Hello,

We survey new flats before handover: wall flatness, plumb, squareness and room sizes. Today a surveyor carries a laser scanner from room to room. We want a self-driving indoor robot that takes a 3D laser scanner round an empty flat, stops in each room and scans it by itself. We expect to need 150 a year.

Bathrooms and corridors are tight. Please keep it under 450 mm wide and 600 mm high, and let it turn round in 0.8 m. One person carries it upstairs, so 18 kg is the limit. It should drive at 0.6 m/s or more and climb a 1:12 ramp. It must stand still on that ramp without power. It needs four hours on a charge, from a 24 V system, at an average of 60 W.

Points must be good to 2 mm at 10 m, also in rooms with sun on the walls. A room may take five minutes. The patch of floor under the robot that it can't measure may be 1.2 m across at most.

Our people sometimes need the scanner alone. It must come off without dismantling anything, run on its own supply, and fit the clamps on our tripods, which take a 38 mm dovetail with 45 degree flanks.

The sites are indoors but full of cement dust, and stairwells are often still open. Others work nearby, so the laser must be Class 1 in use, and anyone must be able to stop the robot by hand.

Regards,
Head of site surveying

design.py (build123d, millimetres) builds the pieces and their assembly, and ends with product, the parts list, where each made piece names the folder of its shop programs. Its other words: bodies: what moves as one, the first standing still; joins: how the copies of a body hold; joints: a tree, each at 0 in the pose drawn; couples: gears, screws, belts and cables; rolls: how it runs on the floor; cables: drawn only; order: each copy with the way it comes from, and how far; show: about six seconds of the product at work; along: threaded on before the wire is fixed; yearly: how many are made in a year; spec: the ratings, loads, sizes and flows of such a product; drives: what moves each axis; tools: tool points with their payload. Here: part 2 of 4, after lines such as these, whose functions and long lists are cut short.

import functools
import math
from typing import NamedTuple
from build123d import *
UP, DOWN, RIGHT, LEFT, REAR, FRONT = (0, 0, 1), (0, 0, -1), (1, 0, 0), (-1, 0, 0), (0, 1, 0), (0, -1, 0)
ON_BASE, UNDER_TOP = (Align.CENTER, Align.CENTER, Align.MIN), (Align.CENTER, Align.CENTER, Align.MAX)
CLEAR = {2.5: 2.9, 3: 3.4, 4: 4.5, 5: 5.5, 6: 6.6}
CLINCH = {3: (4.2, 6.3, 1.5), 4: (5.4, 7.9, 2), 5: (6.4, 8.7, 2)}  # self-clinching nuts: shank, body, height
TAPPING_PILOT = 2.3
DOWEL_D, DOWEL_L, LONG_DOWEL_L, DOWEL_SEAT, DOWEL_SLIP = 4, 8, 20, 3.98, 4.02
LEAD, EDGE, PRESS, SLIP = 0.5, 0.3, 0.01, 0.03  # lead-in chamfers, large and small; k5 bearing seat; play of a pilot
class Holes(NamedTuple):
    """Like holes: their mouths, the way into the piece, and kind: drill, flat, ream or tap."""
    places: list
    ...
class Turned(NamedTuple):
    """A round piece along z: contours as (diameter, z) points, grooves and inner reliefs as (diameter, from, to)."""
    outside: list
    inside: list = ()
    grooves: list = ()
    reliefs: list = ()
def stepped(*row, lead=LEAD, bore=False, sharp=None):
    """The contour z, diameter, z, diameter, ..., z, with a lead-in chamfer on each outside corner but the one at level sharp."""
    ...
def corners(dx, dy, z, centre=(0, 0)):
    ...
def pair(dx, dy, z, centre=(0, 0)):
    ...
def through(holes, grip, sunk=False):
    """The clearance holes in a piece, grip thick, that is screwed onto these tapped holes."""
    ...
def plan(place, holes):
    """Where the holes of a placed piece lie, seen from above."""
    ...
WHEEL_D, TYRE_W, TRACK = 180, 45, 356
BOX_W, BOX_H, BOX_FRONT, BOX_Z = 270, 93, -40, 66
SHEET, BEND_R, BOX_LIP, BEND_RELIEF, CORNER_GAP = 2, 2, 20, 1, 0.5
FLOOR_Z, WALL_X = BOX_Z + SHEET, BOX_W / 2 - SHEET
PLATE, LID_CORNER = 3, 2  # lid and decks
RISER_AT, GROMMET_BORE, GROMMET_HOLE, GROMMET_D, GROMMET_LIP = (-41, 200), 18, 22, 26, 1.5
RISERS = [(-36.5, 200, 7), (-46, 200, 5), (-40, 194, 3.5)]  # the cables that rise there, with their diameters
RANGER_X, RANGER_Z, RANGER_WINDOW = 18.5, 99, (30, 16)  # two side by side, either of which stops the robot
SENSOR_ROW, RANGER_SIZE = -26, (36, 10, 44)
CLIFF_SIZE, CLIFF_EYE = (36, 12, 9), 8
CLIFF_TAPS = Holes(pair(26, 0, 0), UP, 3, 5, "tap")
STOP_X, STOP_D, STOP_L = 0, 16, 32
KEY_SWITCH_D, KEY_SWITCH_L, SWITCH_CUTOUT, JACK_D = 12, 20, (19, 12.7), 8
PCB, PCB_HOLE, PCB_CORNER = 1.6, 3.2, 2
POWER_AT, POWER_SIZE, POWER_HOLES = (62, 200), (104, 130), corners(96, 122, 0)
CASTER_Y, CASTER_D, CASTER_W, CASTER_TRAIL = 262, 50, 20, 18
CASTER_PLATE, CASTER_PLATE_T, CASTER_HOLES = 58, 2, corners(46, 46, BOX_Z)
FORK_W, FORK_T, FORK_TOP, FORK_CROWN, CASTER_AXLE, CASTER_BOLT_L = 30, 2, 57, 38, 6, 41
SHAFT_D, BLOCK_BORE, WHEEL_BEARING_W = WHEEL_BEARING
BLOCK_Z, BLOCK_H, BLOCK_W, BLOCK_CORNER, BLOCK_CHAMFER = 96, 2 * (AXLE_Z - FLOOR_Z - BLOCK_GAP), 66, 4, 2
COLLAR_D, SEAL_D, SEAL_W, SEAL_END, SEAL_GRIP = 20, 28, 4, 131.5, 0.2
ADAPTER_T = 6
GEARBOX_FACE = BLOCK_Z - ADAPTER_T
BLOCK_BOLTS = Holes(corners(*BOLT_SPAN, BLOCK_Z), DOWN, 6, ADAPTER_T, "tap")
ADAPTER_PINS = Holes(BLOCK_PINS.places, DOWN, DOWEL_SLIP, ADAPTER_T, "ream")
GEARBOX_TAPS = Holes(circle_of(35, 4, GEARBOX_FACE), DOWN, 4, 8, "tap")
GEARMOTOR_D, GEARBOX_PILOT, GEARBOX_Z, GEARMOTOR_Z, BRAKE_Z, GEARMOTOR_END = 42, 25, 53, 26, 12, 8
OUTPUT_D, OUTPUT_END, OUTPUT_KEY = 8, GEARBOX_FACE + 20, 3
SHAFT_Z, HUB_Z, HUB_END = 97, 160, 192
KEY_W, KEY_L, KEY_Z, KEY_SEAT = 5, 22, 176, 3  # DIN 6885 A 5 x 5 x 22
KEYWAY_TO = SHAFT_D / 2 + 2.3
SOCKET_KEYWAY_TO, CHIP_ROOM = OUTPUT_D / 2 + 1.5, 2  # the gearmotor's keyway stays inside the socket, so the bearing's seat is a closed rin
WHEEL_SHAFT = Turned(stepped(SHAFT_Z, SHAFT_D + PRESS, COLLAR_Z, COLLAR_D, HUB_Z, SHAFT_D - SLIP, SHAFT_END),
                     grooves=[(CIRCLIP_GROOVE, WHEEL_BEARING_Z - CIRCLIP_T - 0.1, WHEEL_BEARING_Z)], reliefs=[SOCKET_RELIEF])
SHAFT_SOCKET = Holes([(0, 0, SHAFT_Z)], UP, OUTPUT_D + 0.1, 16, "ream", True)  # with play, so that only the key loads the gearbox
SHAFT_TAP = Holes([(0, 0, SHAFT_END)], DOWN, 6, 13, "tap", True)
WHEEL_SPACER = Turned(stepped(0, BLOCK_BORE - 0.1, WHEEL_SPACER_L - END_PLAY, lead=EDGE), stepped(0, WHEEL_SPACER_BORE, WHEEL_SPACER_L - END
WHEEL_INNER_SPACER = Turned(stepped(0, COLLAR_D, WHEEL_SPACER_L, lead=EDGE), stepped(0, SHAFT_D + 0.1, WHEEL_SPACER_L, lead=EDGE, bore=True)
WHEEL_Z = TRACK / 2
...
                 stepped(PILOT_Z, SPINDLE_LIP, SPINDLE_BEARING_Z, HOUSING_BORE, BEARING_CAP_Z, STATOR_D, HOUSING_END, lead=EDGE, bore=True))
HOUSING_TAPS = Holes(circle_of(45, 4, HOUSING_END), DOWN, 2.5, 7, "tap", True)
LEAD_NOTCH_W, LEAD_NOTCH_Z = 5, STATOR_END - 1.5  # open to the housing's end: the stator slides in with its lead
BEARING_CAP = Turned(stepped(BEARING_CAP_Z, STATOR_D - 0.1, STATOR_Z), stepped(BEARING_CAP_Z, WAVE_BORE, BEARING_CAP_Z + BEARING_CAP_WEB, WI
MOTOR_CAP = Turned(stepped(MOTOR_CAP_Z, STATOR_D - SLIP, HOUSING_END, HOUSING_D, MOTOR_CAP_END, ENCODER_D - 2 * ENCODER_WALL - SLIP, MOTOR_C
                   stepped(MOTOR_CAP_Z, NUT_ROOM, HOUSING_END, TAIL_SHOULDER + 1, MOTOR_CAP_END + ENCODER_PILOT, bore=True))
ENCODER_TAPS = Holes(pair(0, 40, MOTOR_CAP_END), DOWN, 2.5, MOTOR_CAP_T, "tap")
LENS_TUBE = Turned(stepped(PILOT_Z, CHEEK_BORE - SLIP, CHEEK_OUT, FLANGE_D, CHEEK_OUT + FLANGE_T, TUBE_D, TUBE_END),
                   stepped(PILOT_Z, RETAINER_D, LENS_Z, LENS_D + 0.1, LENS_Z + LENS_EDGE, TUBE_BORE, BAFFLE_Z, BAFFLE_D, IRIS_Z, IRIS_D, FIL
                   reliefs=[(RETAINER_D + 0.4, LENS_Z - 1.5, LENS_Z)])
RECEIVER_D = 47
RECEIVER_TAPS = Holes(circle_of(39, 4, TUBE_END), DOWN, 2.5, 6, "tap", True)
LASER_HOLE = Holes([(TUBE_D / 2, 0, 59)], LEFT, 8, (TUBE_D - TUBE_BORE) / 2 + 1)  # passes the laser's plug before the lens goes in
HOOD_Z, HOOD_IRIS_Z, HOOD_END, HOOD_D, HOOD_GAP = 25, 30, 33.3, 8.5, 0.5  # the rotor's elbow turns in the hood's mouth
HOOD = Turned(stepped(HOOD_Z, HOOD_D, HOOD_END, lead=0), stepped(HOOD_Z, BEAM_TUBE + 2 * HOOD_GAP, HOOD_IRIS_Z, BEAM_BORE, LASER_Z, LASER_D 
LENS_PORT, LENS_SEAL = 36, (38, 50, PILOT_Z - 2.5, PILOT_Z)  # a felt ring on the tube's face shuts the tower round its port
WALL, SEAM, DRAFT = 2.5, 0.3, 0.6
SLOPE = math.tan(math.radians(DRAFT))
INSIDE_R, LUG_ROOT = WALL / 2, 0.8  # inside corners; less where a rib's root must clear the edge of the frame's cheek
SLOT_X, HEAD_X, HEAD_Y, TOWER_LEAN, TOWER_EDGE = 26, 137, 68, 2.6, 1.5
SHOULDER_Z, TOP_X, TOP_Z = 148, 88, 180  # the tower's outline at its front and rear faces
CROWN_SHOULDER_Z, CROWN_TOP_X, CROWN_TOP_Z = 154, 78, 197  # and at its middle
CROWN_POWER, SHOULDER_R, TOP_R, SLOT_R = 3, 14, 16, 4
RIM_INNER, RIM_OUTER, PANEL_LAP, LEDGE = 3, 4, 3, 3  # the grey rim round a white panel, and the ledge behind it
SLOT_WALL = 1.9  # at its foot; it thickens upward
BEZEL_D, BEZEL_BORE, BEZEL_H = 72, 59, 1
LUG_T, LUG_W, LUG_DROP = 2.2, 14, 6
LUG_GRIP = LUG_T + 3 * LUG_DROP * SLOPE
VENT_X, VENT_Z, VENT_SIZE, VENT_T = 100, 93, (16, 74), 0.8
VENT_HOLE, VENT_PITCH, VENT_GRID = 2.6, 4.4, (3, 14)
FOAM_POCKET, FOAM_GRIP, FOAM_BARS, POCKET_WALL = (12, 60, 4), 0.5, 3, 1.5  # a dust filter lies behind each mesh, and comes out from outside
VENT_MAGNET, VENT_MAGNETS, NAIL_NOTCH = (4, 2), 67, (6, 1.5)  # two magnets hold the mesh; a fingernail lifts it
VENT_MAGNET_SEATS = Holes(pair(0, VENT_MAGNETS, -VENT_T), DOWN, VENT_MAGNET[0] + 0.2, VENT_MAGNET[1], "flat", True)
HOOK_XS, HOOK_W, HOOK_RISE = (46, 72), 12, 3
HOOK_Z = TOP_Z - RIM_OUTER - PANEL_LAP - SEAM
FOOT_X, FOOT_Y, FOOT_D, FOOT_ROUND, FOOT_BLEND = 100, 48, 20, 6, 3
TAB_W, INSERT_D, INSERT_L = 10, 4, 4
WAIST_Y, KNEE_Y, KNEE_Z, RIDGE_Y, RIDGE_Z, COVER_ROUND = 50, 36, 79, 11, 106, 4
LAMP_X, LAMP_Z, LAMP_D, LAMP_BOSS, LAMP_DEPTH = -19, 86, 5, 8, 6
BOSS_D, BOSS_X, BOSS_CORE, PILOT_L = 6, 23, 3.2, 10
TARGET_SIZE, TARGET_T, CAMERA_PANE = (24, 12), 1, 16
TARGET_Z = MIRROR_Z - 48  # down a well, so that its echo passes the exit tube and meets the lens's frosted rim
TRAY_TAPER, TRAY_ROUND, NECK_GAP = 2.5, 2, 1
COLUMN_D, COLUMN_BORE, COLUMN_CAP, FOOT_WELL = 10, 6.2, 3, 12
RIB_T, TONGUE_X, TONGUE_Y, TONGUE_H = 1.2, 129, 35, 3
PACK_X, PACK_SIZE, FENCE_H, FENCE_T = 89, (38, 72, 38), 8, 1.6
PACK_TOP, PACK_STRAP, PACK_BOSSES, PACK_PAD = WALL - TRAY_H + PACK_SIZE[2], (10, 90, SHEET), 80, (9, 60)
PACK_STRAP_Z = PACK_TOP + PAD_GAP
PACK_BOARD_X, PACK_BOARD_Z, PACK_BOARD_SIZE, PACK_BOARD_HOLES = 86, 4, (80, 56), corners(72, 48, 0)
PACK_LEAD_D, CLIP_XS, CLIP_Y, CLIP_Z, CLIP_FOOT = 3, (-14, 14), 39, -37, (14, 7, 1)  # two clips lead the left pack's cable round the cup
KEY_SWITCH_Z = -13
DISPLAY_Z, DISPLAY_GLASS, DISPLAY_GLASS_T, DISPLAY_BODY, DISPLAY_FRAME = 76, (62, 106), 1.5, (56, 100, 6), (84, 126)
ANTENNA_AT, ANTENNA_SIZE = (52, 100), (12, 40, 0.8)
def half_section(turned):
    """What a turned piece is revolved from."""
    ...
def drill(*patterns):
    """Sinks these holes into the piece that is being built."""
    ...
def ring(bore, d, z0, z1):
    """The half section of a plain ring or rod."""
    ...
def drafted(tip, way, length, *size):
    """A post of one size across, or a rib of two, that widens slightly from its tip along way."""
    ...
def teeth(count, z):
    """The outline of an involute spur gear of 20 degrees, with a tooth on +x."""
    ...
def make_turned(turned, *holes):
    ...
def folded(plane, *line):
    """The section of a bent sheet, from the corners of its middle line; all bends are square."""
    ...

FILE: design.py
def make_gearbox_adapter():
    """Centres the gearmotor in a bored seat, on two dowels; the four wheel bolts draw it onto the block, where it retains the bearings' outer rings."""
    with BuildPart() as adapter:
        with BuildSketch(Plane.XY.offset(GEARBOX_FACE)):
            RectangleRounded(BLOCK_H, BLOCK_W, BLOCK_CORNER)
            Circle(GEARBOX_PILOT / 2, mode=Mode.SUBTRACT)
        extrude(amount=ADAPTER_T)
        chamfer(adapter.faces().sort_by(Axis.Z)[0].inner_wires()[0].edges(), EDGE)
        drill(BLOCK_BOLTS, ADAPTER_PINS, through(GEARBOX_TAPS, ADAPTER_T, sunk=True))
    return adapter.part


def make_wheel_shaft():
    with BuildPart() as shaft:
        revolve(half_section(WHEEL_SHAFT), Axis.Z)
        drill(SHAFT_SOCKET, SHAFT_TAP)
        with BuildSketch(Plane.YZ.offset(SHAFT_D / 2 - KEY_SEAT)):  # seat of the wheel's key
            with Locations((0, KEY_Z)):
                SlotOverall(KEY_L, KEY_W, rotation=90)
        extrude(amount=KEY_W, mode=Mode.SUBTRACT)
        with BuildSketch(Plane.XY.offset(SHAFT_Z)):  # keyway for the gearmotor, which runs out in the relief
            Rectangle(SOCKET_KEYWAY_TO, OUTPUT_KEY, align=(Align.MIN, Align.CENTER))
        extrude(amount=OUTPUT_END - SHAFT_Z, mode=Mode.SUBTRACT)
    return shaft.part


def rim_bed():
    """The rim's outer contour, as (radius, z) from its middle: a well between two lips."""
    half = [(RIM_WELL_D / 2, RIM_WELL_W / 2), (RIM_D / 2, RIM_W / 2 - RIM_LIP_W), (RIM_D / 2, RIM_W / 2)]
    return [(r, -z) for r, z in reversed(half)] + half


def rim_dish(side, reach):
    """The cast hollow between hub and rim on one side of the web, out to reach from the middle."""
    lean = (reach - RIM_WEB / 2) * math.tan(math.radians(RIM_DRAFT))
    with BuildSketch(Plane.XZ) as dish:
        Polygon((RIM_HUB_D / 2 + 1, side * RIM_WEB / 2), (RIM_INNER_D / 2, side * RIM_WEB / 2), (RIM_INNER_D / 2 + lean, side * reach), (RIM_HUB_D / 2 + 1 - lean, side * reach), align=None)
        fillet(dish.vertices().group_by(Axis.Y)[0 if side > 0 else -1], RIM_FILLET)
    return dish.sketch


def make_wheel_rim():
    """Sand-cast disc wheel; bed, faces and bore are turned, the keyway is broached."""
    nose, outer = RIM_NOSE_Z - WHEEL_Z, HUB_END - WHEEL_Z
    with BuildPart() as rim:
        with BuildSketch(Plane.XZ):
            Polygon((0, nose), (RIM_NOSE_D / 2 - LEAD, nose), (RIM_NOSE_D / 2, nose + LEAD), (RIM_NOSE_D / 2, -RIM_W / 2), *rim_bed(), (RIM_HUB_D, RIM_W / 2), (RIM_HUB_D, outer), (0, outer), align=None)
        revolve(axis=Axis.Z)
        for side in (1, -1):
            revolve(rim_dish(side, RIM_W), Axis.Z, mode=Mode.SUBTRACT)
        revolve(half_section(Turned(RIM_BORE)), Axis.Z, mode=Mode.SUBTRACT)
        Box(KEYWAY_TO, KEY_W, RIM_W, align=(Align.MIN, Align.CENTER, Align.CENTER), mode=Mode.SUBTRACT)
    return rim.part


def tyre_section():
    bed, crown = rim_bed(), WHEEL_D / 2
    widest, foot, rib = (TYRE_WIDEST_D / 2, TYRE_W / 2), (crown - TREAD_RIB_H, TREAD_RIB_W / 2 + TREAD_RIB_H), (crown, TREAD_RIB_W / 2)
    with BuildSketch(Plane.XZ) as section:
        with BuildLine():
            Polyline((RIM_WELL_D / 2, 0), *bed[3:])
            RadiusArc(bed[-1], widest, SIDEWALL_R)
            RadiusArc(widest, foot, TREAD_R)
            Polyline(foot, rib, (crown, 0))
            mirror(about=Plane.XZ)
        make_face()
    return section.sketch


def make_tyre():
    """Solid rubber, moulded onto the rim, with a round tread and a running rib."""
    with BuildPart() as tyre:
        revolve(tyre_section(), Axis.Z)
    return tyre.part


# ---------------------------------------------------------------- Decks and mount
LOWER_TOP, UPPER_TOP = LOWER_DECK_Z + PLATE, UPPER_DECK_Z + PLATE
LIDAR_PLACE, COMPUTER_PLACE, CONVERTER_PLACE = Pos(0, LIDAR_Y, LOWER_TOP), Pos(*COMPUTER_AT, LOWER_TOP), Pos(*CONVERTER_AT, LOWER_TOP)
ROUTER_PLACE, MOUNT_PLACE = Pos(*ROUTER_AT, UPPER_DECK_Z), Pos(0, PAN_Y, UPPER_TOP)
STOP_BRACKET_PLACE = Pos(*FRONT_STOP_AT, UPPER_DECK_Z)


def make_lower_deck():
    """Its round nose carries the navigation lidar, head down."""
    screws = plan(LIDAR_PLACE, LIDAR_TAPS) + plan(COMPUTER_PLACE, COMPUTER_TAPS) + plan(CONVERTER_PLACE, CONVERTER_TAPS)
    with BuildPart() as deck:
        with BuildSketch() as outline:
            with Locations((0, PAN_Y)):
                Rectangle(DECK_W, DECK_L)
            with Locations((0, LIDAR_Y)):
                Circle(DECK_NOSE_R)
            fillet(outline.vertices(), DECK_CORNER)
            for d, places in ((CLEAR[POST_THREAD], POSTS), (CLEAR[3], screws), (GROMMET_HOLE, [RISER_AT]), (LIDAR_HEAD_D + 2, [(0, LIDAR_Y)])):
                with Locations(*places):
                    Circle(d / 2, mode=Mode.SUBTRACT)
        extrude(amount=PLATE)
    return deck.part


def make_upper_deck():
    with BuildPart() as deck:
        with BuildSketch():
            with Locations((0, PAN_Y)):
                RectangleRounded(DECK_W, DECK_L, DECK_CORNER)
            for d, places in ((CLEAR[POST_THREAD], POSTS), (CLEAR[4], plan(MOUNT_PLACE, MOUNT_TAPS) + plan(STOP_BRACKET_PLACE, STOP_BRACKET_NUTS)), (CLEAR[3], plan(ROUTER_PLACE, ROUTER_TAPS)), (BUSH_D, [(0, PAN_Y)])):
                with Locations(*places):
                    Circle(d / 2, mode=Mode.SUBTRACT)
        extrude(amount=PLATE)
    return deck.part


def make_stop_bracket():
    """Hangs under the upper deck and holds the front stop button just ahead of the deck's edge."""
    wide, deep, high = STOP_BRACKET
    mid = SHEET / 2
    with BuildPart() as bracket:
        extrude(folded(Plane.YZ, (deep, -mid), (mid, -mid), (mid, -high)), wide / 2, both=True)
        fillet(bracket.edges().filter_by(Axis.Y).group_by(Axis.Z)[0], 6)
        drill(STOP_BRACKET_NUTS, Holes([(0, 0, -FRONT_STOP_DROP)], REAR, STOP_D + 0.3, SHEET))
    return bracket.part


def make_scanner_mount():
    """The clamp's body: a seat with the fixed, crescent jaw on the left, a notch for the moving jaw on the right, and a pocket for the dock's contacts."""
    with BuildPart() as mount:
        for width, height in ((MOUNT_W, MOUNT_SEAT), (MOUNT_TOP_W, MOUNT_H)):
            with BuildSketch():
                RectangleRounded(width, width, MOUNT_CORNER)
            extrude(amount=height)
        for z, taper in ((MOUNT_SEAT, 0), (MOUNT_H - DOCK_LEAD, -45)):  # the way in, and its lead-in
            with BuildSketch(Plane.XY.offset(z)):
                SlotCenterPoint((MOUNT_W / 2, 0), (DOCK_SLIDE, 0), DOCK_WAY)
            extrude(amount=MOUNT_H - z, taper=taper, mode=Mode.SUBTRACT)
        revolve(half_section(Turned([(2 * JAW_ROOT, MOUNT_SEAT), (2 * JAW_TIP, MOUNT_H - JAW_LIP), (2 * JAW_TIP, MOUNT_H)])), Axis.Z, mode=Mode.SUBTRACT)
        with BuildSketch():
            with Locations((NOTCH_X, 0)):
                RectangleRounded(MOUNT_W, DOCK_WAY, NOTCH_CORNER, align=(Align.MIN, Align.CENTER))
            Circle(CABLE_WAY / 2)
        extrude(amount=MOUNT_SEAT, mode=Mode.SUBTRACT)
        with BuildSketch(Plane.XY.offset(DOCK_FLOOR)):
            RectangleRounded(*DOCK_POCKET)
        extrude(amount=MOUNT_H, mode=Mode.SUBTRACT)
        drill(MOUNT_TAPS, DOCK_TAPS, MOUNT_PIN, MAGNET_SEAT, KNOB_TAP, GUIDE_SEATS)
    return mount.part


def make_clamp_jaw():
    """Slides on two dowels. The knob rocks it about its heel onto the dovetail, which it draws down on the seat: 0.7 N m on the key give 270 N at each jaw."""
    back, heel = MOUNT_W / 2, JAW_Z + JAW_HEEL
    with BuildPart() as jaw:
        with BuildSketch(Plane.XZ):
            Polygon((NOTCH_X, JAW_Z), (back, JAW_Z), (back, MOUNT_SEAT), (MOUNT_TOP_W / 2, MOUNT_SEAT), (MOUNT_TOP_W / 2, MOUNT_H), (JAW_TIP, MOUNT_H),
                    (JAW_TIP, MOUNT_H - JAW_LIP), (JAW_ROOT, MOUNT_SEAT), (JAW_ROOT, heel), (NOTCH_X, heel), align=None)
        extrude(amount=JAW_W / 2, both=True)
        drill(*JAW_HOLES)
    return jaw.part


def make_clamp_knob():
    """Fingers run it up by its flutes; the key in its end tightens it."""
    with BuildPart() as knob:
        revolve(half_section(KNOB), Axis.Z)
        drill(KNOB_PILOT)
        with BuildSketch(Plane.XY.offset(KNOB_END)):
            with PolarLocations(FLUTE_CIRCLE / 2, KNOB_FLUTES):
                Circle(FLUTE_D / 2)
        extrude(amount=KNOB_HEAD_AT - KNOB_END, mode=Mode.SUBTRACT)
        with BuildSketch(Plane.XY.offset(KNOB_END)):
            RegularPolygon((KNOB_KEY + 0.1) / 2, 6, major_radius=False)
        extrude(amount=-KNOB_KEY_L, mode=Mode.SUBTRACT)
    return knob.part


# ---------------------------------------------------------------- Pan axis
def make_neck():
    """Ends in a round dovetail foot, with a slot for the mount's pin, a pocket for the dock's contact pads and a hole for the reed switch."""
    with BuildPart() as neck:
        revolve(half_section(NECK), Axis.Z)
        with BuildSketch(Plane.XZ):
            Polygon(*[(d / 2, z) for d, z in DOVETAIL], align=None)
        revolve(axis=Axis.Z, mode=Mode.SUBTRACT)
        with BuildSketch(Plane.XY.offset(NECK_Z)):
            RectangleRounded(*PAD_POCKET[:2], PAD_CORNER)
        extrude(amount=PAD_POCKET[2], mode=Mode.SUBTRACT)
        with BuildSketch(Plane.XY.offset(NECK_Z)):
            with Locations((NECK_SLOT_X, 0)):
                RectangleRounded(NECK_D, NECK_SLOT_W, DOWEL_D / 2, align=(Align.MAX, Align.CENTER))
        extrude(amount=NECK_SLOT_H, mode=Mode.SUBTRACT)
        drill(through(NECK_TAPS, NECK_FLANGE, sunk=True), RING_TAPS, NECK_JACK, REED_HOLE)
    return neck.part


def make_pan_cup():
    return make_turned(CUP, NECK_TAPS, GEAR_TAPS)


def make_pan_hub():
    return make_turned(PAN_HUB, HUB_TAPS, HUB_PIN, HUB_DRIVER)


def make_pan_locknut():
    """M30 x 1, with four holes for a face spanner; it clamps the inner rings on their spacer, which gives the matched pair its preload."""
    return make_turned(LOCKNUT, LOCKNUT_HOLES)


def make_pan_gear():
    """Stands still on the cup; its hub carries the encoder's glass scale, above the teeth."""
    with BuildPart() as gear:
        extrude(teeth(GEAR_TEETH, CUP_TOP), GEAR_FACE, UP)
        revolve(half_section(Turned(stepped(GEAR_TOP, SCALE_D, SCALE_Z, SCALE_STEP, GEAR_END, lead=0))), Axis.Z)
        revolve(half_section(Turned(GEAR_BLANK.inside)), Axis.Z, mode=Mode.SUBTRACT)
        drill(through(GEAR_TAPS, GEAR_END - CUP_TOP, sunk=True))
    return gear.part


def make_scale_cover():
    """Turns with the frame: a lid over scale and bearings, with a skirt round the gear's hub that keeps off dust and the grease of the mesh."""
    foot, top = GEAR_TOP + SHIELD_GAP, SHIELD_Z + SHIELD_T
    inside = stepped(foot, SCALE_D + 2 * SHIELD_GAP, SHIELD_Z, HUB_FLANGE_D + 2 * SHIELD_GAP, top, lead=0, bore=True)
    with BuildPart() as cover:
        revolve(half_section(Turned(stepped(foot, SHIELD_D, top, lead=0), inside)), Axis.Z)
        with Locations(*SHIELD_TAPS.places):
            Cylinder(SHIELD_BOSS / 2, FRAME_Z - top, align=UNDER_TOP)
        with Locations((0, 0, SHIELD_Z)):  # notches for both read heads
            Box(READ_HEAD_SIZE[0] + 2 * SEAM, 2 * (READ_HEAD_Y + SEAM) + READ_HEAD_SIZE[1], SHIELD_T, align=ON_BASE, mode=Mode.SUBTRACT)
        drill(through(SHIELD_TAPS, FRAME_Z - SHIELD_Z, sunk=True))
    return cover.part


def make_pan_pinion():
    with BuildPart() as pinion:
        extrude(teeth(PINION_TEETH, PINION_Z), PINION_FACE, UP)
        revolve(ring(0, PINION_HUB, PINION_Z + PINION_FACE, PINION_TOP), Axis.Z)
        drill(PINION_HOLE, PINION_TAP)
    return pinion.part


def make_motor_plate():
    """Its slots let the pinion be set into the gear without play."""
    with BuildPart() as plate:
        with BuildSketch():
            RectangleRounded(*MOTOR_PLATE_SIZE, 3)
            Circle(PAN_MOTOR_PILOT / 2 + 0.15, mode=Mode.SUBTRACT)
            with Locations(*PAN_MOTOR_TAPS.places):
                Circle(CLEAR[2.5] / 2, mode=Mode.SUBTRACT)
            with Locations(*[(x - PINION_X, y) for x, y, _ in PLATE_TAPS.places]):
                SlotOverall(CLEAR[3] + MOTOR_PLATE_SLOT, CLEAR[3], mode=Mode.SUBTRACT)
        extrude(amount=SHEET)
    return plate.part

def make_u_frame():
    """The scanner's backbone: a base on the pan hub and two cheeks, bored in line on the mirror axis."""
    with BuildPart() as frame:
        with BuildSketch(Plane.YZ):
            with Locations((0, MIRROR_Z)):
                Circle(FRAME_W / 2)
            with Locations((0, FRAME_Z)):
                Rectangle(FRAME_W, MIRROR_Z - FRAME_Z, align=(Align.CENTER, Align.MIN))
        extrude(amount=CHEEK_OUT, both=True)
        with Locations((0, 0, FRAME_Z)):
            Box(FRAME_L, FRAME_W, FRAME_BASE, align=ON_BASE)
        with BuildSketch(Plane.XZ):
            with Locations((0, FRAME_TOP)):
                RectangleRounded(2 * CHEEK_IN, 2 * MIRROR_Z, FRAME_FILLET, align=(Align.CENTER, Align.MIN))
        extrude(amount=FRAME_W, both=True, mode=Mode.SUBTRACT)
        with BuildSketch(Plane.YZ):
            with Locations((0, MIRROR_Z)):
                Circle(CHEEK_BORE / 2)
            with Locations((0, FRAME_TOP)):
                RectangleRounded(WINDOW_W, WINDOW_TOP - FRAME_TOP, WINDOW_CORNER, align=(Align.CENTER, Align.MIN))
        extrude(amount=CHEEK_OUT, both=True, mode=Mode.SUBTRACT)
        drill(Holes([(PINION_X, 0, FRAME_Z)], UP, MOTOR_WAY, FRAME_BASE), FRAME_PILOT, FRAME_PIN, FRAME_BOLTS, PLATE_TAPS, TRAY_TAPS)
        drill(READ_HEAD_TAPS, SENSOR_TAPS, SHIELD_TAPS, TRAY_PINS_TAPS, *CHEEK_HOLES[1], *CHEEK_HOLES[-1], *LUG_TAPS.values())
    return frame.part


# ---------------------------------------------------------------- Mirror axis
EXIT_PANE_PLANE = Plane((0, 0, EXIT_PANE_Z), x_dir=RIGHT, z_dir=Vector(UP).rotate(Axis.X, -EXIT_TILT)).offset(-EXIT_PANE_T / 2)


def make_spindle():
    with BuildPart() as spindle:
        revolve(half_section(SPINDLE), Axis.Z)
        with Locations(*pair(2 * NOSE_FLAT + SPINDLE_D, 0, CARRIER_SET_Z)):  # flats for the rotor's set screws
            Box(SPINDLE_D, SPINDLE_D, NOSE_FLAT_W, mode=Mode.SUBTRACT)
    return spindle.part


def make_spindle_housing():
    with BuildPart() as housing:
        revolve(half_section(HOUSING), Axis.Z)
        with BuildSketch(Plane.YZ):
            SlotCenterPoint((0, HOUSING_END), (0, LEAD_NOTCH_Z), LEAD_NOTCH_W)
        extrude(amount=HOUSING_D, mode=Mode.SUBTRACT)
        drill(through(FLANGE_TAPS, FLANGE_T), HOUSING_TAPS)
    return housing.part


def make_motor_cap():
    return make_turned(MOTOR_CAP, through(HOUSING_TAPS, MOTOR_CAP_T), ENCODER_TAPS)


def slant(z):
    """A plane through the mirror axis at z that faces the lens and the rotor's window alike."""
    return Plane((0, 0, z), x_dir=RIGHT, z_dir=(0, math.sin(math.radians(MIRROR_SLANT)), -math.cos(math.radians(MIRROR_SLANT))))


def make_mirror_carrier():
    with BuildPart() as carrier:
        revolve(half_section(CARRIER), Axis.Z)
        with Locations(slant(MIRROR_SEAT)):
            Box(ROTOR_D, 2 * (SLEEVE_END - MIRROR_SEAT) / math.cos(math.radians(MIRROR_SLANT)), ROTOR_D, align=ON_BASE, mode=Mode.SUBTRACT)
        drill(CARRIER_SOCKET, *CARRIER_TAPS, CARRIER_TRIM, through(SLEEVE_TAPS, CARRIER_DISC, sunk=True))
    return carrier.part


def make_rotor_sleeve():
    """The red drum round the mirror; five blind holes balance its side window, the beam's tubes, the carrier's wedge and the four screws."""
    with BuildPart() as sleeve:
        revolve(half_section(SLEEVE), Axis.Z)
        drill(Holes([(0, ROTOR_D / 2, 0)], FRONT, APERTURE, ROTOR_D / 2), Holes([(0, ROTOR_D / 2, 0)], FRONT, PORT_D + PORT_PLAY, ROTOR_D / 2 - PORT_SEAT))
        drill(SLEEVE_TAPS, BALANCE_HOLES, SLEEVE_TRIM)
    return sleeve.part


def make_beam_elbow():
    """Its mitred foot is bonded on the middle of the mirror; the beam comes in along it and leaves by the port in its side."""
    with BuildPart() as elbow:
        revolve(half_section(ELBOW), Axis.Z)
        drill(ELBOW_PORT, ELBOW_SEAT)
        split(bisect_by=slant(0))
    return elbow.part


def make_exit_tube():
    """Leads the beam through the rotor's side window; its own window leans, and throws its reflection into the black wall."""
    with BuildPart() as tube:
        revolve(half_section(EXIT_TUBE), Axis.Z)
        with BuildSketch(EXIT_PANE_PLANE):
            Circle((EXIT_PANE_D + TUBE_PLAY) / 2)
        extrude(amount=EXIT_PANE_D, mode=Mode.SUBTRACT)
    return tube.part


def make_laser_hood():
    return make_turned(HOOD)


def make_lens_tube():
    return make_turned(LENS_TUBE, through(FLANGE_TAPS, FLANGE_T), RECEIVER_TAPS, LASER_HOLE)


# ---------------------------------------------------------------- Covers
LEAN = math.tan(math.radians(TOWER_LEAN))
DISPLAY_PLANE = Plane((HEAD_X - DISPLAY_Z * LEAN, 0, DISPLAY_Z), x_dir=REAR, z_dir=(1, 0, LEAN))
VENT_PLANE = Plane((VENT_X, -HEAD_Y, VENT_Z), x_dir=RIGHT, z_dir=FRONT)
WAIST_LEAN = (WAIST_Y - KNEE_Y) / KNEE_Z
TRAY_LEAN = TRAY_TAPER / TRAY_H
KEY_PLANE = Plane((HEAD_X + KEY_SWITCH_Z * TRAY_LEAN, 0, KEY_SWITCH_Z), x_dir=REAR, z_dir=(1, 0, -TRAY_LEAN))
ANTENNA_PLANE = Plane((SLOT_X + SLOT_WALL + ANTENNA_AT[1] * SLOPE, *ANTENNA_AT), x_dir=REAR, z_dir=(1, 0, -SLOPE))
FEET, PACK_POSTS = corners(2 * FOOT_X, 2 * FOOT_Y, 0), corners(2 * PACK_X, PACK_BOSSES, PACK_STRAP_Z)
BOARD_POSTS = [(PACK_BOARD_X + x, y, PACK_BOARD_Z) for x, y, _ in PACK_BOARD_HOLES]
ROOF_LEAN = (KNEE_Y - RIDGE_Y) / (RIDGE_Z - KNEE_Z)
LAMP_PLANE = Plane((LAMP_X, (LAMP_Z - KNEE_Z) * ROOF_LEAN - KNEE_Y, LAMP_Z), x_dir=RIGHT, z_dir=(0, -1, ROOF_LEAN))
CAMERA_PLANE = Plane((0, WAIST_Y - CAMERA_Z * WAIST_LEAN, CAMERA_Z), x_dir=LEFT, z_dir=(0, 1, WAIST_LEAN))


def tower_outline(y, inset=0.0, slot_inset=0.0, crowned=True, bottom=0.0, slope=0.0):
    """The right tower across y: upright at the slot, leaning outside, with a sloped shoulder and a top that arches from front to rear."""
    rise = (1 - abs(y / HEAD_Y) ** CROWN_POWER) * crowned
    shoulder_z, top_x, top_z = (a + (b - a) * rise for a, b in ((SHOULDER_Z, CROWN_SHOULDER_Z), (TOP_X, CROWN_TOP_X), (TOP_Z, CROWN_TOP_Z)))
    shoulder_x = HEAD_X - shoulder_z * LEAN
    pitch = math.atan2(top_z - shoulder_z, shoulder_x - top_x)
    shoulder = (shoulder_x - inset, shoulder_z - inset * math.tan(math.pi / 4 - pitch / 2))
    top = (top_x - inset * math.tan(pitch / 2), top_z - inset)
    points = [(SLOT_X + slot_inset + bottom * slope, bottom), (HEAD_X - inset - bottom * LEAN, bottom), shoulder, top, (SLOT_X + slot_inset + top[1] * slope, top[1])]
    with BuildSketch(Plane.XZ.offset(-y)) as outline:
        Polygon(*points, align=None)
        for point, radius in zip(points[2:], (SHOULDER_R, TOP_R, SLOT_R)):
            fillet(outline.vertices().sort_by_distance((*point, 0))[0], max(radius - inset, 1))
    return outline.sketch


def saddle_outline(inset=0.0, bottom=0.0):
    """The centre cover seen from the side: it leans in to a knee and rises to a ridge under the rotor."""
    upper = math.atan2(RIDGE_Z - KNEE_Z, KNEE_Y - RIDGE_Y)
    half = [(WAIST_Y - inset - bottom * WAIST_LEAN, bottom), (KNEE_Y - inset, KNEE_Z - inset * math.tan(math.pi / 4 - upper / 2)), (RIDGE_Y - inset * math.tan(upper / 2), RIDGE_Z - inset)]
    with BuildSketch(Plane.YZ) as outline:
        Polygon(*half, *[(-y, z) for y, z in reversed(half)], align=None)
        fillet(outline.vertices().filter_by_position(Axis.Y, 1, RIDGE_Z), COVER_ROUND)
    return outline.sketch


@functools.cache
def tower_room():
    """The inside of a tower, with two ribs that hang from its top and take the frame's cheek between them; their roots are rounded."""
    ledge = HEAD_Y - WALL - LEDGE + (TOP_Z - CROWN_TOP_Z) * SLOPE
    with BuildPart() as room:
        loft([tower_outline((HEAD_Y - WALL) * k / 4, WALL, SLOT_WALL, bottom=-1, slope=SLOPE) for k in range(-4, 5)])
        add(drafted((HEAD_X / 2, 0, CROWN_TOP_Z), DOWN, CROWN_TOP_Z + 2, 2 * HEAD_X, 2 * ledge), mode=Mode.INTERSECT)
        for side in LUG_TAPS:
            tip = (SLOT_X + 1 + LUG_W / 2, side * (FRAME_W / 2 + 2 * LUG_DROP * SLOPE + LUG_T / 2), LUG_Z - LUG_DROP)
            add(drafted(tip, UP, CROWN_TOP_Z - tip[2], LUG_W, LUG_T), mode=Mode.SUBTRACT)
            flanks = room.faces().filter_by(lambda face: abs(face.center().Y - tip[1]) < LUG_T and abs(face.normal_at().Y) > 0.9).sort_by(lambda face: abs(face.center().Y))
            for flank, radius in zip(flanks, (LUG_ROOT, INSIDE_R)):
                fillet([edge for edge in flank.edges() if edge.center().Z > LUG_Z and (edge.center().X < tip[0] or edge.center().Z > TOP_Z)], radius)
    return room.part


@functools.cache
def tower_shell():
    """The grey frame that both towers share: an arch, open to the front, the rear and below."""
    with BuildPart() as shell:
        loft([tower_outline(HEAD_Y * k / 4) for k in range(-4, 5)])
        ends = [face for face in shell.faces() if abs(abs(face.center().Y) - HEAD_Y) < 0.01]
        fillet([edge for face in ends for edge in face.edges() if edge.center().Z > 1], TOWER_EDGE)
        add(tower_room(), mode=Mode.SUBTRACT)
        opening = tower_outline(-HEAD_Y, RIM_OUTER + PANEL_LAP, RIM_INNER + PANEL_LAP - 1, False, -1, SLOPE)
        for y in (HEAD_Y, -HEAD_Y):  # openings, and rebates for the white panels
            extrude(opening.moved(Pos(0, HEAD_Y + y)), 2 * (WALL + LEDGE), both=True, mode=Mode.SUBTRACT)
            extrude(tower_outline(y, RIM_OUTER - SEAM, RIM_INNER - SEAM, False, -1), WALL, both=True, mode=Mode.SUBTRACT)
        with BuildSketch(Plane.YZ.offset(SLOT_X)):  # bezel round the rotor
            with Locations((0, MIRROR_Z)):
                Circle(BEZEL_D / 2)
                Circle(BEZEL_BORE / 2, mode=Mode.SUBTRACT)
            Rectangle(BEZEL_D, 2 * (RIDGE_Z + 3), mode=Mode.SUBTRACT)
        extrude(amount=-BEZEL_H)
        extrude(saddle_outline(WALL, -1), CHEEK_IN, mode=Mode.SUBTRACT)  # the way from tower to tower
        drill(*[through(taps, LUG_GRIP + 1) for taps in LUG_TAPS.values()])
    return shell.part


def tower_port(r, notch):
    """An opening round the mirror axis, with a notch from it down to the way between the towers."""
    with BuildSketch(Plane.YZ) as port:
        with Locations((0, MIRROR_Z)):
            Circle(r)
        Polygon((notch, MIRROR_Z), (-notch, MIRROR_Z), (-notch - 1, KNEE_Z), (notch + 1, KNEE_Z), align=None)
    return port.sketch


def make_left_tower():
    """Has the lens's port; a notch lets it down over the laser's hood. Built as the right one lies, and set in turned half round."""
    with BuildPart() as tower:
        add(tower_shell())
        extrude(tower_port(LENS_PORT / 2, HOOD_D / 2 + 1), CHEEK_IN, mode=Mode.SUBTRACT)
    return tower.part


def make_right_tower():
    """Holds the display; a notch lets it down over the spindle."""
    notch = SPINDLE_COLLAR / 2 + 1
    with BuildPart() as tower:
        add(tower_shell())
        extrude(tower_port(notch, notch), CHEEK_IN, mode=Mode.SUBTRACT)
        with BuildSketch(DISPLAY_PLANE.offset(DISPLAY_GLASS_T)):
            RectangleRounded(*DISPLAY_FRAME, 6)
        extrude(amount=DISPLAY_GLASS_T + 1, dir=LEFT)
        with BuildSketch(DISPLAY_PLANE):
            RectangleRounded(DISPLAY_GLASS[0] + 2 * SEAM, DISPLAY_GLASS[1] + 2 * SEAM, 2)
        extrude(amount=2 * DISPLAY_GLASS_T, dir=RIGHT, mode=Mode.SUBTRACT)
        with BuildSketch(DISPLAY_PLANE):
            Rectangle(DISPLAY_BODY[0] + 1, DISPLAY_BODY[1] + 1)
        extrude(amount=DISPLAY_BODY[2], dir=LEFT, mode=Mode.SUBTRACT)
    return tower.part


@functools.cache
def make_right_panel():
    """The white face on the right, seen from its own side: it hooks up behind the tower's ledge, and the screw in a foot holds its tab."""
    back = WALL - HEAD_Y
    with BuildPart() as panel:
        add(drafted((FOOT_X, TAB_W / 2 - FOOT_Y, 0), FRONT, TAB_W / 2 - FOOT_Y - back, TAB_W, 2 * INSERT_L))
        split(bisect_by=Plane.XY)
        drill(Holes([(FOOT_X, -FOOT_Y, 0)], UP, INSERT_D, 2 * INSERT_L))
        extrude(tower_outline(-HEAD_Y, RIM_OUTER, RIM_INNER, False), WALL, REAR)
        fillet([edge for edge in panel.faces().sort_by(Axis.Y)[0].edges() if edge.center().Z > 1], 0.8)
        with BuildSketch(VENT_PLANE):  # the filter's cage, barred at its back
            RectangleRounded(*VENT_SIZE, 1)
        extrude(amount=-(VENT_T + FOAM_POCKET[2] + POCKET_WALL))
        with BuildSketch(VENT_PLANE):
            RectangleRounded(VENT_SIZE[0] + SEAM, VENT_SIZE[1] + SEAM, 1)
        extrude(amount=-VENT_T, mode=Mode.SUBTRACT)
        with BuildSketch(VENT_PLANE):
            Rectangle(*FOAM_POCKET[:2])
        extrude(amount=-(VENT_T + FOAM_POCKET[2]), mode=Mode.SUBTRACT)
        with BuildSketch(VENT_PLANE):
            pitch = FOAM_POCKET[1] / (FOAM_BARS + 1)
            with GridLocations(0, pitch, 1, FOAM_BARS + 1):
                Rectangle(FOAM_POCKET[0], pitch - POCKET_WALL)
        extrude(amount=-(VENT_T + FOAM_POCKET[2] + POCKET_WALL), mode=Mode.SUBTRACT)
        with BuildSketch(VENT_PLANE):
            with Locations((0, -VENT_SIZE[1] / 2)):
                SlotOverall(NAIL_NOTCH[0], 2 * NAIL_NOTCH[1])
                Rectangle(NAIL_NOTCH[0], NAIL_NOTCH[1], align=(Align.CENTER, Align.MIN), mode=Mode.SUBTRACT)
        extrude(amount=-NAIL_NOTCH[1], mode=Mode.SUBTRACT)
        drill(VENT_MAGNET_SEATS._replace(places=[VENT_PLANE.from_local_coords(p) for p in VENT_MAGNET_SEATS.places], way=REAR))
        for x in HOOK_XS:
            with BuildSketch(Plane.YZ.offset(x)):
                Polygon((back, HOOK_Z - WALL), (back + LEDGE + WALL, HOOK_Z - WALL + 0.5), (back + LEDGE + WALL, HOOK_Z + HOOK_RISE), (back + LEDGE + 1, HOOK_Z + HOOK_RISE),
                        (back + LEDGE + 0.2, HOOK_Z + HOOK_RISE - 1), (back + LEDGE + 0.2, HOOK_Z), (back, HOOK_Z), align=None)
            extrude(amount=HOOK_W / 2, both=True)
    return panel.part


def make_left_panel():
    with BuildPart() as panel:
        add(mirror(make_right_panel(), Plane.YZ, mode=Mode.PRIVATE))
    return panel.part


def make_vent_mesh():
    with BuildPart() as mesh:
        with BuildSketch():
            RectangleRounded(*VENT_SIZE, 1)
            with GridLocations(VENT_PITCH, VENT_PITCH, *VENT_GRID):
                Circle(VENT_HOLE / 2, mode=Mode.SUBTRACT)
        extrude(amount=VENT_T)
    return mesh.part


def make_centre_cover():
    """A saddle between the towers, with the range target in a well in its ridge, the laser's warning lamp in front and the camera's window at the rear."""
    end, gusset = SLOT_X - SEAM, 2 * WALL + BOSS_D
    with BuildPart() as room:
        extrude(saddle_outline(WALL, -1), SLOT_X, both=True)
        for x, y, _ in corners(2, 2, 0):  # gussets under the knees
            tip = (x * (BOSS_X + gusset / 2), y * (COVER_SCREW_Y + gusset / 2), COVER_SCREW_Z - gusset / 2)
            add(drafted(tip, UP, RIDGE_Z - tip[2], gusset, 2 * gusset), mode=Mode.SUBTRACT)
    with BuildPart() as cover:
        extrude(saddle_outline(), end, both=True)
        add(room.part, mode=Mode.SUBTRACT)
        for x, y, _ in corners(2, 2, 0):
            mouth = (x * CHEEK_IN, y * COVER_SCREW_Y, COVER_SCREW_Z)
            add(drafted(mouth, (-x, 0, 0), CHEEK_IN - end, BOSS_D))
            drill(Holes([mouth], (-x, 0, 0), TAPPING_PILOT, CHEEK_IN - BOSS_X + 1))
        with Locations((0, 0, RIDGE_Z)):
            well = (TARGET_SIZE[0] + 2 * SEAM, TARGET_SIZE[1] + 2 * SEAM, RIDGE_Z - TARGET_Z + TARGET_T)
            Box(well[0] + 2 * POCKET_WALL, well[1] + 2 * POCKET_WALL, well[2] + POCKET_WALL, align=UNDER_TOP)
            Box(*well, align=UNDER_TOP, mode=Mode.SUBTRACT)
        for d, way in ((CAMERA_PANE + 2 * SEAM, REAR), (CAMERA_PANE - 4, FRONT)):
            with BuildSketch(CAMERA_PLANE.offset(-TARGET_T)):
                Circle(d / 2)
            extrude(amount=WALL, dir=way, mode=Mode.SUBTRACT)
        with Locations(LAMP_PLANE):
            Cylinder(LAMP_BOSS / 2, LAMP_DEPTH, align=UNDER_TOP)
            Cylinder((LAMP_D + SEAM) / 2, LAMP_DEPTH, align=UNDER_TOP, mode=Mode.SUBTRACT)
    return cover.part


def make_range_target():
    with BuildPart() as target:
        with BuildSketch():
            RectangleRounded(*TARGET_SIZE, 1)
        extrude(amount=TARGET_T)
    return target.part


def tray_outline(z, inset=0.0):
    """The tray from above: as deep as the towers at its ends, set back under the centre cover."""
    taper = inset - z * TRAY_LEAN
    with BuildSketch(Plane.XY.offset(z)) as outline:
        Rectangle(2 * (HEAD_X - taper), 2 * (HEAD_Y - taper))
        with Locations((0, HEAD_Y), (0, -HEAD_Y)):
            Rectangle(2 * (SLOT_X + inset - z * SLOPE), 2 * (HEAD_Y - WAIST_Y + taper), mode=Mode.SUBTRACT)
        fillet(outline.vertices(), TRAY_ROUND + 0.5)
    return outline.sketch


def tray_bores():
    """The hollows of the tray's columns and posts, open to its underside."""
    columns = [drafted((x, y, top - COLUMN_CAP), DOWN, top - SOLE_Z, COLUMN_BORE) for x, y, top in FEET + TRAY_TAPS.places]
    return columns + [drafted((x, y, top - PILOT_L), DOWN, top - SOLE_Z, BOSS_CORE) for x, y, top in PACK_POSTS + BOARD_POSTS]


def make_tray():
    """The red lower shell, with both battery bays and the posts of their board; its four feet hide the screws of the white panels."""
    floor = WALL - TRAY_H
    with BuildPart() as room:
        loft([tray_outline(floor, WALL), tray_outline(0, WALL)], ruled=True)
        fillet(room.faces().sort_by(Axis.Z)[0].edges(), INSIDE_R)
    with BuildPart() as tray:
        loft([tray_outline(-TRAY_H), tray_outline(0)], ruled=True)
        fillet(tray.faces().sort_by(Axis.Z)[0].edges(), TRAY_ROUND)
        add([drafted((x, y, SOLE_Z), UP, floor - SOLE_Z, FOOT_D) for x, y, _ in FEET])
        fillet(tray.edges().group_by(Axis.Z)[0], FOOT_ROUND)
        fillet([wire.edge() for wire in tray.faces().filter_by(Plane.XY).sort_by_distance((0, 0, -TRAY_H))[0].inner_wires()], FOOT_BLEND)
        add(room.part, mode=Mode.SUBTRACT)
        add([drafted((x, y, floor - FOOT_WELL), UP, FOOT_WELL, FOOT_D - 2 * WALL - SEAM) for x, y, _ in FEET], mode=Mode.SUBTRACT)
        add([drafted(top, DOWN, FOOT_WELL - floor, COLUMN_D) for top in FEET])
        add([drafted(top, DOWN, top[2] - floor, COLUMN_D) for top in TRAY_TAPS.places])
        add([drafted(top, DOWN, top[2] - floor, BOSS_D) for top in PACK_POSTS + BOARD_POSTS])
        wall_y = HEAD_Y - TRAY_TAPER - 1
        for x, y, _ in TRAY_TAPS.places:  # ribs from the tall columns toward the wall
            add(drafted((x, math.copysign(abs(y) + wall_y, y) / 2, -TRAY_H / 2), DOWN, TRAY_H / 2 - WALL, RIB_T, wall_y - abs(y)))
        for x, y, _ in corners(2, 2 * TONGUE_Y, 0):  # tongues that locate the towers
            for z, outer in ((floor, HEAD_X - TRAY_TAPER - 1), (0, HEAD_X - 1)):
                with BuildSketch(Plane.XY.offset(z)):
                    with Locations((x * (TONGUE_X + z * TRAY_LEAN + outer) / 2, y)):
                        Rectangle(outer - TONGUE_X - z * TRAY_LEAN, RIB_T - 2 * z * SLOPE)
            loft(ruled=True)
            with Locations((x * (TONGUE_X + HEAD_X - WALL - SEAM) / 2, y, 0)):
                Box(HEAD_X - WALL - SEAM - TONGUE_X, RIB_T, TONGUE_H, align=ON_BASE)
        for x in (PACK_X, -PACK_X):
            with BuildPart():  # the fence round a pack
                add(drafted((x, 0, floor + FENCE_H), DOWN, FENCE_H, *(size + 2 * (SEAM + FENCE_T) for size in PACK_SIZE[:2])))
                add(drafted((x, 0, floor), UP, FENCE_H, *(size + 2 * SEAM for size in PACK_SIZE[:2])), mode=Mode.SUBTRACT)
        add(tray_bores() + [drafted((x, y, top - PILOT_L), UP, PILOT_L, TAPPING_PILOT - 0.1) for x, y, top in PACK_POSTS + BOARD_POSTS], mode=Mode.SUBTRACT)
        drill(Holes(FEET + TRAY_TAPS.places, DOWN, CLEAR[3], COLUMN_CAP), Holes([(0, 0, floor)], DOWN, NECK_D + 2 * NECK_GAP, WALL))
        drill(Holes([(HEAD_X, 0, KEY_SWITCH_Z)], LEFT, KEY_SWITCH_D + 2 * SEAM, 2 * WALL))
    return tray.part


def make_pack_strap():
    with BuildPart() as strap:
        with BuildSketch():
            RectangleRounded(*PACK_STRAP[:2], 3)
            with GridLocations(0, PACK_BOSSES, 1, 2):
                Circle(CLEAR[3] / 2, mode=Mode.SUBTRACT)
        extrude(amount=PACK_STRAP[2])
    return strap.part


# ---------------------------------------------------------------- Circuit boards, bare
def make_board(size, holes):
    with BuildPart() as board:
        with BuildSketch():
            RectangleRounded(*size, PCB_CORNER)
            with Locations(*holes):
                Circle(PCB_HOLE / 2, mode=Mode.SUBTRACT)
        extrude(amount=PCB)
    return board.part


def make_power_board():
    return make_board(POWER_SIZE, POWER_HOLES)


def make_control_board():
    return make_board(CONTROL_SIZE, CARD_HOLES)


def make_pack_board():
    return make_board(PACK_BOARD_SIZE, PACK_BOARD_HOLES)


def make_ranging_board():
    return make_board(CARD_SIZE, CARD_HOLES)


def make_receiver_board():
    with BuildPart() as board:
        with BuildSketch():
            Circle(RECEIVER_D / 2)
            with Locations(*[p[:2] for p in RECEIVER_TAPS.places]):
                Circle((RECEIVER_TAPS.d + 0.2) / 2, mode=Mode.SUBTRACT)
        extrude(amount=PCB)
    return board.part


# ---------------------------------------------------------------- Plain turned pieces
def make_wheel_spacer():
    return make_turned(WHEEL_SPACER)


def make_wheel_inner_spacer():
    return make_turned(WHEEL_INNER_SPACER)


def make_hub_cap():
    return make_turned(HUB_CAP, CAP_HOLE)


def make_lower_post():
    return make_turned(LOWER_POST, *LOWER_POST_TAPS, LOWER_TOMMY)


def make_upper_post():
    return make_turned(UPPER_POST, UPPER_POST_TAP, UPPER_TOMMY)


def make_pan_spacer():
    return make_turned(PAN_SPACER)


def make_pan_inner_spacer():
    return make_turned(INNER_SPACER)


def make_spindle_spacer():
    return make_turned(SPINDLE_SPACER, SPINDLE_SPACER_HOLE)


def make_spring_sleeve():
    return make_turned(SPRING_SLEEVE)


def make_bearing_cap():
    return make_turned(BEARING_CAP)


# ---------------------------------------------------------------- Standard parts
HEADS = {"ISO4762": {2.5: (4.5, 2.5, 2), 3: (5.5, 3, 2.5), 4: (7, 4, 3)}, "ISO7380": {3: (5.7, 1.65, 2), 4: (7.6, 2.2, 2.5), 5: (9.5, 2.75, 3), 6: (10.5, 3.3, 4)},
         "ISO10642": {3: (6.72, 1.86, 2), 4: (8.96, 2.48, 2.5), 6: (13.44, 3.72, 4)}, "ISO4026": {3: (3, 2.5, 1.5), 4: (4, 3.5, 2)}, "TAPPING": {2.9: (5.5, 2.4, 2)}}  # across, high, key


@functools.cache
def make_screw(standard, d, length):
    across, high, key = HEADS[standard][d]
    head = {"ISO4762": [(d, 0), (across, 0), (across, 0.9 * high), (0.9 * across, high)],
            "ISO7380": [(d, 0), (across, 0), (across, 0.15 * high), (0.9 * across, 0.4 * high), (0.5 * across, high)],
            "TAPPING": [(d, 0), (across, 0), (across, 0.55 * high), (0.65 * across, high)],
            "ISO10642": [(d, -high), (across, 0)], "ISO4026": [(d, 0)]}[standard]
    with BuildPart() as screw:
        revolve(half_section(Turned([(0.77 * d, -length), (d, 0.12 * d - length), *head])), Axis.Z)
        with BuildSketch(Plane.XY.offset(head[-1][1])):
            RegularPolygon(key / 2, 6, major_radius=False)
        extrude(amount=-0.55 * high, mode=Mode.SUBTRACT)
    return screw.part


@functools.cache
def make_ring(bore, d, z0, z1):
    with BuildPart() as piece:
        revolve(ring(bore, d, z0, z1), Axis.Z)
    return piece.part

def make_nut(d, flats, high):
    with BuildPart() as nut:
        with BuildSketch():
            RegularPolygon(flats / 2, 6, major_radius=False)
            Circle(d / 2, mode=Mode.SUBTRACT)
        extrude(amount=high)
    return nut.part


@functools.cache
def make_clinch_nut(d):
    shank, across, high = CLINCH[d]
    return make_turned(Turned(stepped(-0.9, shank, 0, across, high, lead=0), [(d, -0.9), (d, high)]))


@functools.cache
def make_bearing(bore, d, width):
    """Inner ring, and outer ring with balls and shields."""
    land, edge = 0.32 * (d - bore), 0.3
    inner = Turned([(bore + land, 0), (bore + land, width)], stepped(0, bore, width, lead=edge, bore=True))
    outer = Turned(stepped(0, d, width, lead=edge), stepped(0, d - land, edge, bore + land + 0.1, width - edge, d - land, width, lead=0, bore=True))
    return make_turned(inner), make_turned(outer)


def make_standoff(length):
    with BuildPart() as standoff:
        with BuildSketch():
            RegularPolygon(POST_HEX / 2, 6, major_radius=False)
        extrude(amount=length)
        Cylinder(3 / 2, POST_MALE, align=UNDER_TOP)
        drill(standoff_tap(length))
    return standoff.part


def standoff_tap(length):
    return Holes([(0, 0, length)], DOWN, 3, POST_MALE + 1, "tap")


def make_circlip(groove, d, thickness, gap):
    with BuildPart() as clip:
        with BuildSketch():
            Circle(d / 2)
            Circle(groove / 2, mode=Mode.SUBTRACT)
            Rectangle(d, gap, align=(Align.MAX, Align.CENTER), mode=Mode.SUBTRACT)
        extrude(amount=thickness)
    return clip.part


def make_dowel(length):
    return make_turned(Turned(stepped(0, DOWEL_D, length, lead=0.4)))


def make_magnet(d, high):
    return make_turned(Turned([(d - 0.3, 0), (d, 0.2), (d, high - 0.2), (d - 0.3, high)]))


def make_lamp():
    with BuildPart() as lamp:
        Cylinder(LAMP_D / 2, 8.6, align=ON_BASE)
        fillet(lamp.edges().sort_by(Axis.Z)[-1], LAMP_D / 2 - 0.1)
        Cylinder(LAMP_D / 2 + 0.4, 1, align=ON_BASE)
        with GridLocations(2.5, 0, 2, 1):
            Box(0.5, 0.5, 4, align=UNDER_TOP)
    return lamp.part


def make_wheel_key():
    with BuildPart() as key:
        with BuildSketch(Plane.YZ):
            SlotOverall(KEY_L, KEY_W, rotation=90)
        extrude(amount=KEY_W)
    return key.part


def make_shaft_seal():
    """A cup with its lip on the shaft's collar."""
    with BuildPart() as seal:
        revolve(half_section(Turned(stepped(0, SEAL_D + SEAL_GRIP, SEAL_W), [(SEAL_D - 3, 0), (SEAL_D - 3, SEAL_W - 1.2), (COLLAR_D + 2, SEAL_W - 1.2), (COLLAR_D + 2, 0.5),
                                                                (COLLAR_D - SEAL_GRIP, 1), (COLLAR_D + 0.8, SEAL_W)])), Axis.Z)
    return seal.part


def make_wave_spring():
    with BuildPart() as spring:
        revolve(ring(WAVE_BORE, SPINDLE_BORE - 0.4, 0, WAVE_H), Axis.Z)
        for z, start in ((WAVE_T, 0), (-WAVE_T, 60)):
            with Locations((0, 0, z)):
                with PolarLocations(SPINDLE_BORE / 2 - 1, 3, start):
                    Box(4, 9, WAVE_H, align=ON_BASE, mode=Mode.SUBTRACT)
    return spring.part


def make_grommet():
    return make_turned(Turned(stepped(-GROMMET_LIP, GROMMET_D, 0, GROMMET_HOLE, PLATE, GROMMET_D, PLATE + GROMMET_LIP, lead=0),
                              stepped(-GROMMET_LIP, GROMMET_BORE, PLATE + GROMMET_LIP, bore=True)))


def make_lead_clip():
    high = CLIP_Z + TRAY_H - WALL
    with BuildPart() as clip:
        Box(*CLIP_FOOT, align=ON_BASE)
        with BuildSketch(Plane.YZ):
            Rectangle(2 * PACK_LEAD_D, high + PACK_LEAD_D, align=(Align.CENTER, Align.MIN))
            with Locations((0, high)):
                Circle((PACK_LEAD_D + SEAM) / 2, mode=Mode.SUBTRACT)
                Rectangle(0.8 * PACK_LEAD_D, PACK_LEAD_D, align=(Align.CENTER, Align.MIN), mode=Mode.SUBTRACT)
        extrude(amount=2, both=True)
    return clip.part


def make_cable_seal():
    """A foam plug in the lid's grommet, slit to take the cables."""
    foot, top = LEAD - GROMMET_LIP, PLATE + GROMMET_LIP - LEAD
    ways = [Holes([(x - RISER_AT[0], y - RISER_AT[1], top)], DOWN, d + 0.2, top - foot) for x, y, d in RISERS]
    return make_turned(Turned([(GROMMET_BORE + SEAL_GRIP, foot), (GROMMET_BORE + SEAL_GRIP, top)]), *ways)


def make_cable_bush():
    return make_turned(Turned(stepped(-GROMMET_LIP, BUSH_LIP, 0, BUSH_D + 0.5, PLATE, lead=0), stepped(-GROMMET_LIP, BUSH_BORE, PLATE, bore=True)))


# ---------------------------------------------------------------- Bought units
SOCKET, SOCKET_DEPTH = (12, 6), 3


def make_case(size, corner, *holes, z=0, sockets=()):
    """A unit in a plain case, with its sockets as (place, way out)."""
    with BuildPart() as case:
        with BuildSketch(Plane.XY.offset(z)):
            RectangleRounded(*size[:2], corner)
        extrude(amount=size[2])
        for place, way in sockets:
            with Locations(Plane(place, z_dir=way, x_dir=RIGHT if not way[0] else REAR)):
                Box(*SOCKET, SOCKET_DEPTH, align=ON_BASE)
        drill(*holes)
    return case.part


def make_eared(size, holes, z=0):
    """A small module on a foot with two screw ears."""
    (x, y, _), d = holes.places[0], holes.d
    with BuildPart() as module:
        with Locations((0, 0, z)):
            Box(*size, align=ON_BASE)
        with BuildSketch(Plane.XY.offset(holes.places[0][2])):
            SlotCenterPoint((0, 0), (x, y), d + 4)
        extrude(amount=holes.depth, dir=holes.way)
        drill(holes)
    return module.part


def make_contacts(size, holes, grid, reach):
    with BuildPart() as block:
        add(make_eared(size, holes))
        with Locations((0, 0, size[2])):
            with GridLocations(DOCK_PITCH, DOCK_PITCH, *grid):
                Cylinder(0.8, reach, align=ON_BASE)
    return block.part


def make_gearmotor():
    """Planetary gearbox, brushless motor, spring brake and encoder cap."""
    with BuildPart() as motor:
        revolve(half_section(Turned(stepped(GEARMOTOR_END, GEARMOTOR_D - 4, BRAKE_Z, GEARMOTOR_D, GEARBOX_FACE, GEARBOX_PILOT - SLIP, GEARBOX_FACE + 2),
                                    grooves=[(GEARMOTOR_D - 1, z - 1, z) for z in (GEARMOTOR_Z, GEARBOX_Z)])), Axis.Z)
        drill(GEARBOX_TAPS, Holes([(0, 0, GEARBOX_FACE + 2)], DOWN, OUTPUT_D + 0.05, 14))
    return motor.part


def make_gearmotor_output():
    with BuildPart() as shaft:
        revolve(half_section(Turned(stepped(GEARBOX_FACE - 11.9, OUTPUT_D - PRESS, OUTPUT_END))), Axis.Z)
        with BuildSketch(Plane.YZ):
            with Locations((0, (SHAFT_Z + OUTPUT_END) / 2)):
                SlotOverall(OUTPUT_END - SHAFT_Z - 1, OUTPUT_KEY - SLIP, rotation=90)
        extrude(amount=OUTPUT_D / 2 + 1.4)
    return shaft.part


def make_caster_plate():
    with BuildPart() as plate:
        with BuildSketch(Plane.XY.offset(BOX_Z)):
            RectangleRounded(CASTER_PLATE, CASTER_PLATE, 5)
        extrude(amount=-CASTER_PLATE_T)
        revolve(half_section(Turned(stepped(FORK_TOP - FORK_T - 1, 12, FORK_TOP - FORK_T - 0.1, 8, FORK_TOP + 0.1, FORK_CROWN - 2, BOX_Z - CASTER_PLATE_T, lead=0))), Axis.Z)
        drill(Holes(CASTER_HOLES, DOWN, CLEAR[5], CASTER_PLATE_T))
    return plate.part


def make_caster_fork():
    axle = (CASTER_TRAIL, CASTER_D / 2)
    with BuildPart() as fork:
        with BuildSketch(Plane.YZ):
            Polygon((-FORK_CROWN / 3, FORK_TOP), (CASTER_TRAIL - 8, axle[1] - 3), (CASTER_TRAIL + 8, axle[1]), (FORK_CROWN / 2, FORK_TOP), align=None)
            with Locations(axle):
                Circle(8.5)
        extrude(amount=FORK_W / 2, both=True)
        with Locations((0, 0, FORK_TOP - FORK_T)):
            Box(FORK_W - 2 * FORK_T, 2 * CASTER_D, CASTER_D, align=UNDER_TOP, mode=Mode.SUBTRACT)
        revolve(ring(0, FORK_CROWN, FORK_TOP - FORK_T, FORK_TOP), Axis.Z)
        drill(Holes([(0, 0, FORK_TOP)], DOWN, 8.1, FORK_T))
        with Locations(Plane((0, *axle), z_dir=RIGHT)):
            Cylinder(CASTER_AXLE / 2, CASTER_BOLT_L)
        for side in (1, -1):
            with BuildSketch(Plane((side * FORK_W / 2, *axle), z_dir=(side, 0, 0))):
                RegularPolygon(5, 6, major_radius=False)
            extrude(amount=4.5)
    return fork.part


def make_caster_wheel():
    with BuildPart() as wheel:
        Cylinder(CASTER_D / 2, CASTER_W)
        fillet(wheel.edges().filter_by(GeomType.CIRCLE), 5)
        Cylinder(CASTER_AXLE, FORK_W - 2 * FORK_T - 0.4)
        Cylinder(CASTER_AXLE / 2 + 0.05, FORK_W, mode=Mode.SUBTRACT)
    return wheel.part


def make_front_ranger():
    """Stands on the floor of the tub and looks through the front wall."""
    with BuildPart() as ranger:
        add(make_case(CLIFF_SIZE, 2))
        Box(*RANGER_SIZE, align=(Align.CENTER, Align.MAX, Align.MIN))
        with BuildSketch(Plane.XZ):
            with Locations((0, RANGER_Z - FLOOR_Z)):
                RectangleRounded(*RANGER_WINDOW, 3)
        extrude(amount=SENSOR_ROW - BOX_FRONT)
        drill(CLIFF_TAPS)
    return ranger.part


def make_stop_button():
    return make_turned(Turned([(STOP_D - 2, -STOP_L), (STOP_D - 2, -12), (STOP_D, -12), (STOP_D, 0), (STOP_D + 4, 0), (STOP_D + 4, 5), (STOP_D - 2, 5),
                               (STOP_D - 2, 10), (2 * STOP_D, 10), (2 * STOP_D, 16), (STOP_D + 4, 20)]))


def make_main_switch():
    with BuildPart() as switch:
        Box(*SWITCH_CUTOUT, 11, align=UNDER_TOP)
        Box(7.8, 4.8, 17, align=UNDER_TOP)
        Box(21, 15, 2, align=ON_BASE)
        with BuildSketch(Plane.XZ):
            Polygon((-8.3, 2), (8.3, 2), (8.3, 5), (-8.3, 3), align=None)
        extrude(amount=5, both=True)
    return switch.part


def make_charge_socket():
    return make_turned(Turned(stepped(-13, 6.5, -8, JACK_D, 0, 10, 2, lead=0)), Holes([(0, 0, 2)], DOWN, 5.6, 9))


def make_lidar():
    """Its base stands on the deck; the scanning head hangs through it."""
    with BuildPart() as lidar:
        revolve(half_section(Turned([(LIDAR_HEAD_D, -LIDAR_DROP), (LIDAR_HEAD_D, 0), (LIDAR_D, 0), (LIDAR_D, LIDAR_BASE_H), (LIDAR_D - 14, LIDAR_BASE_H + LIDAR_DOME_H - 3),
                                     (LIDAR_HEAD_D, LIDAR_BASE_H + LIDAR_DOME_H)])), Axis.Z)
        fillet(lidar.edges().sort_by(Axis.Z)[0], 6)
        drill(LIDAR_TAPS)
    return lidar.part
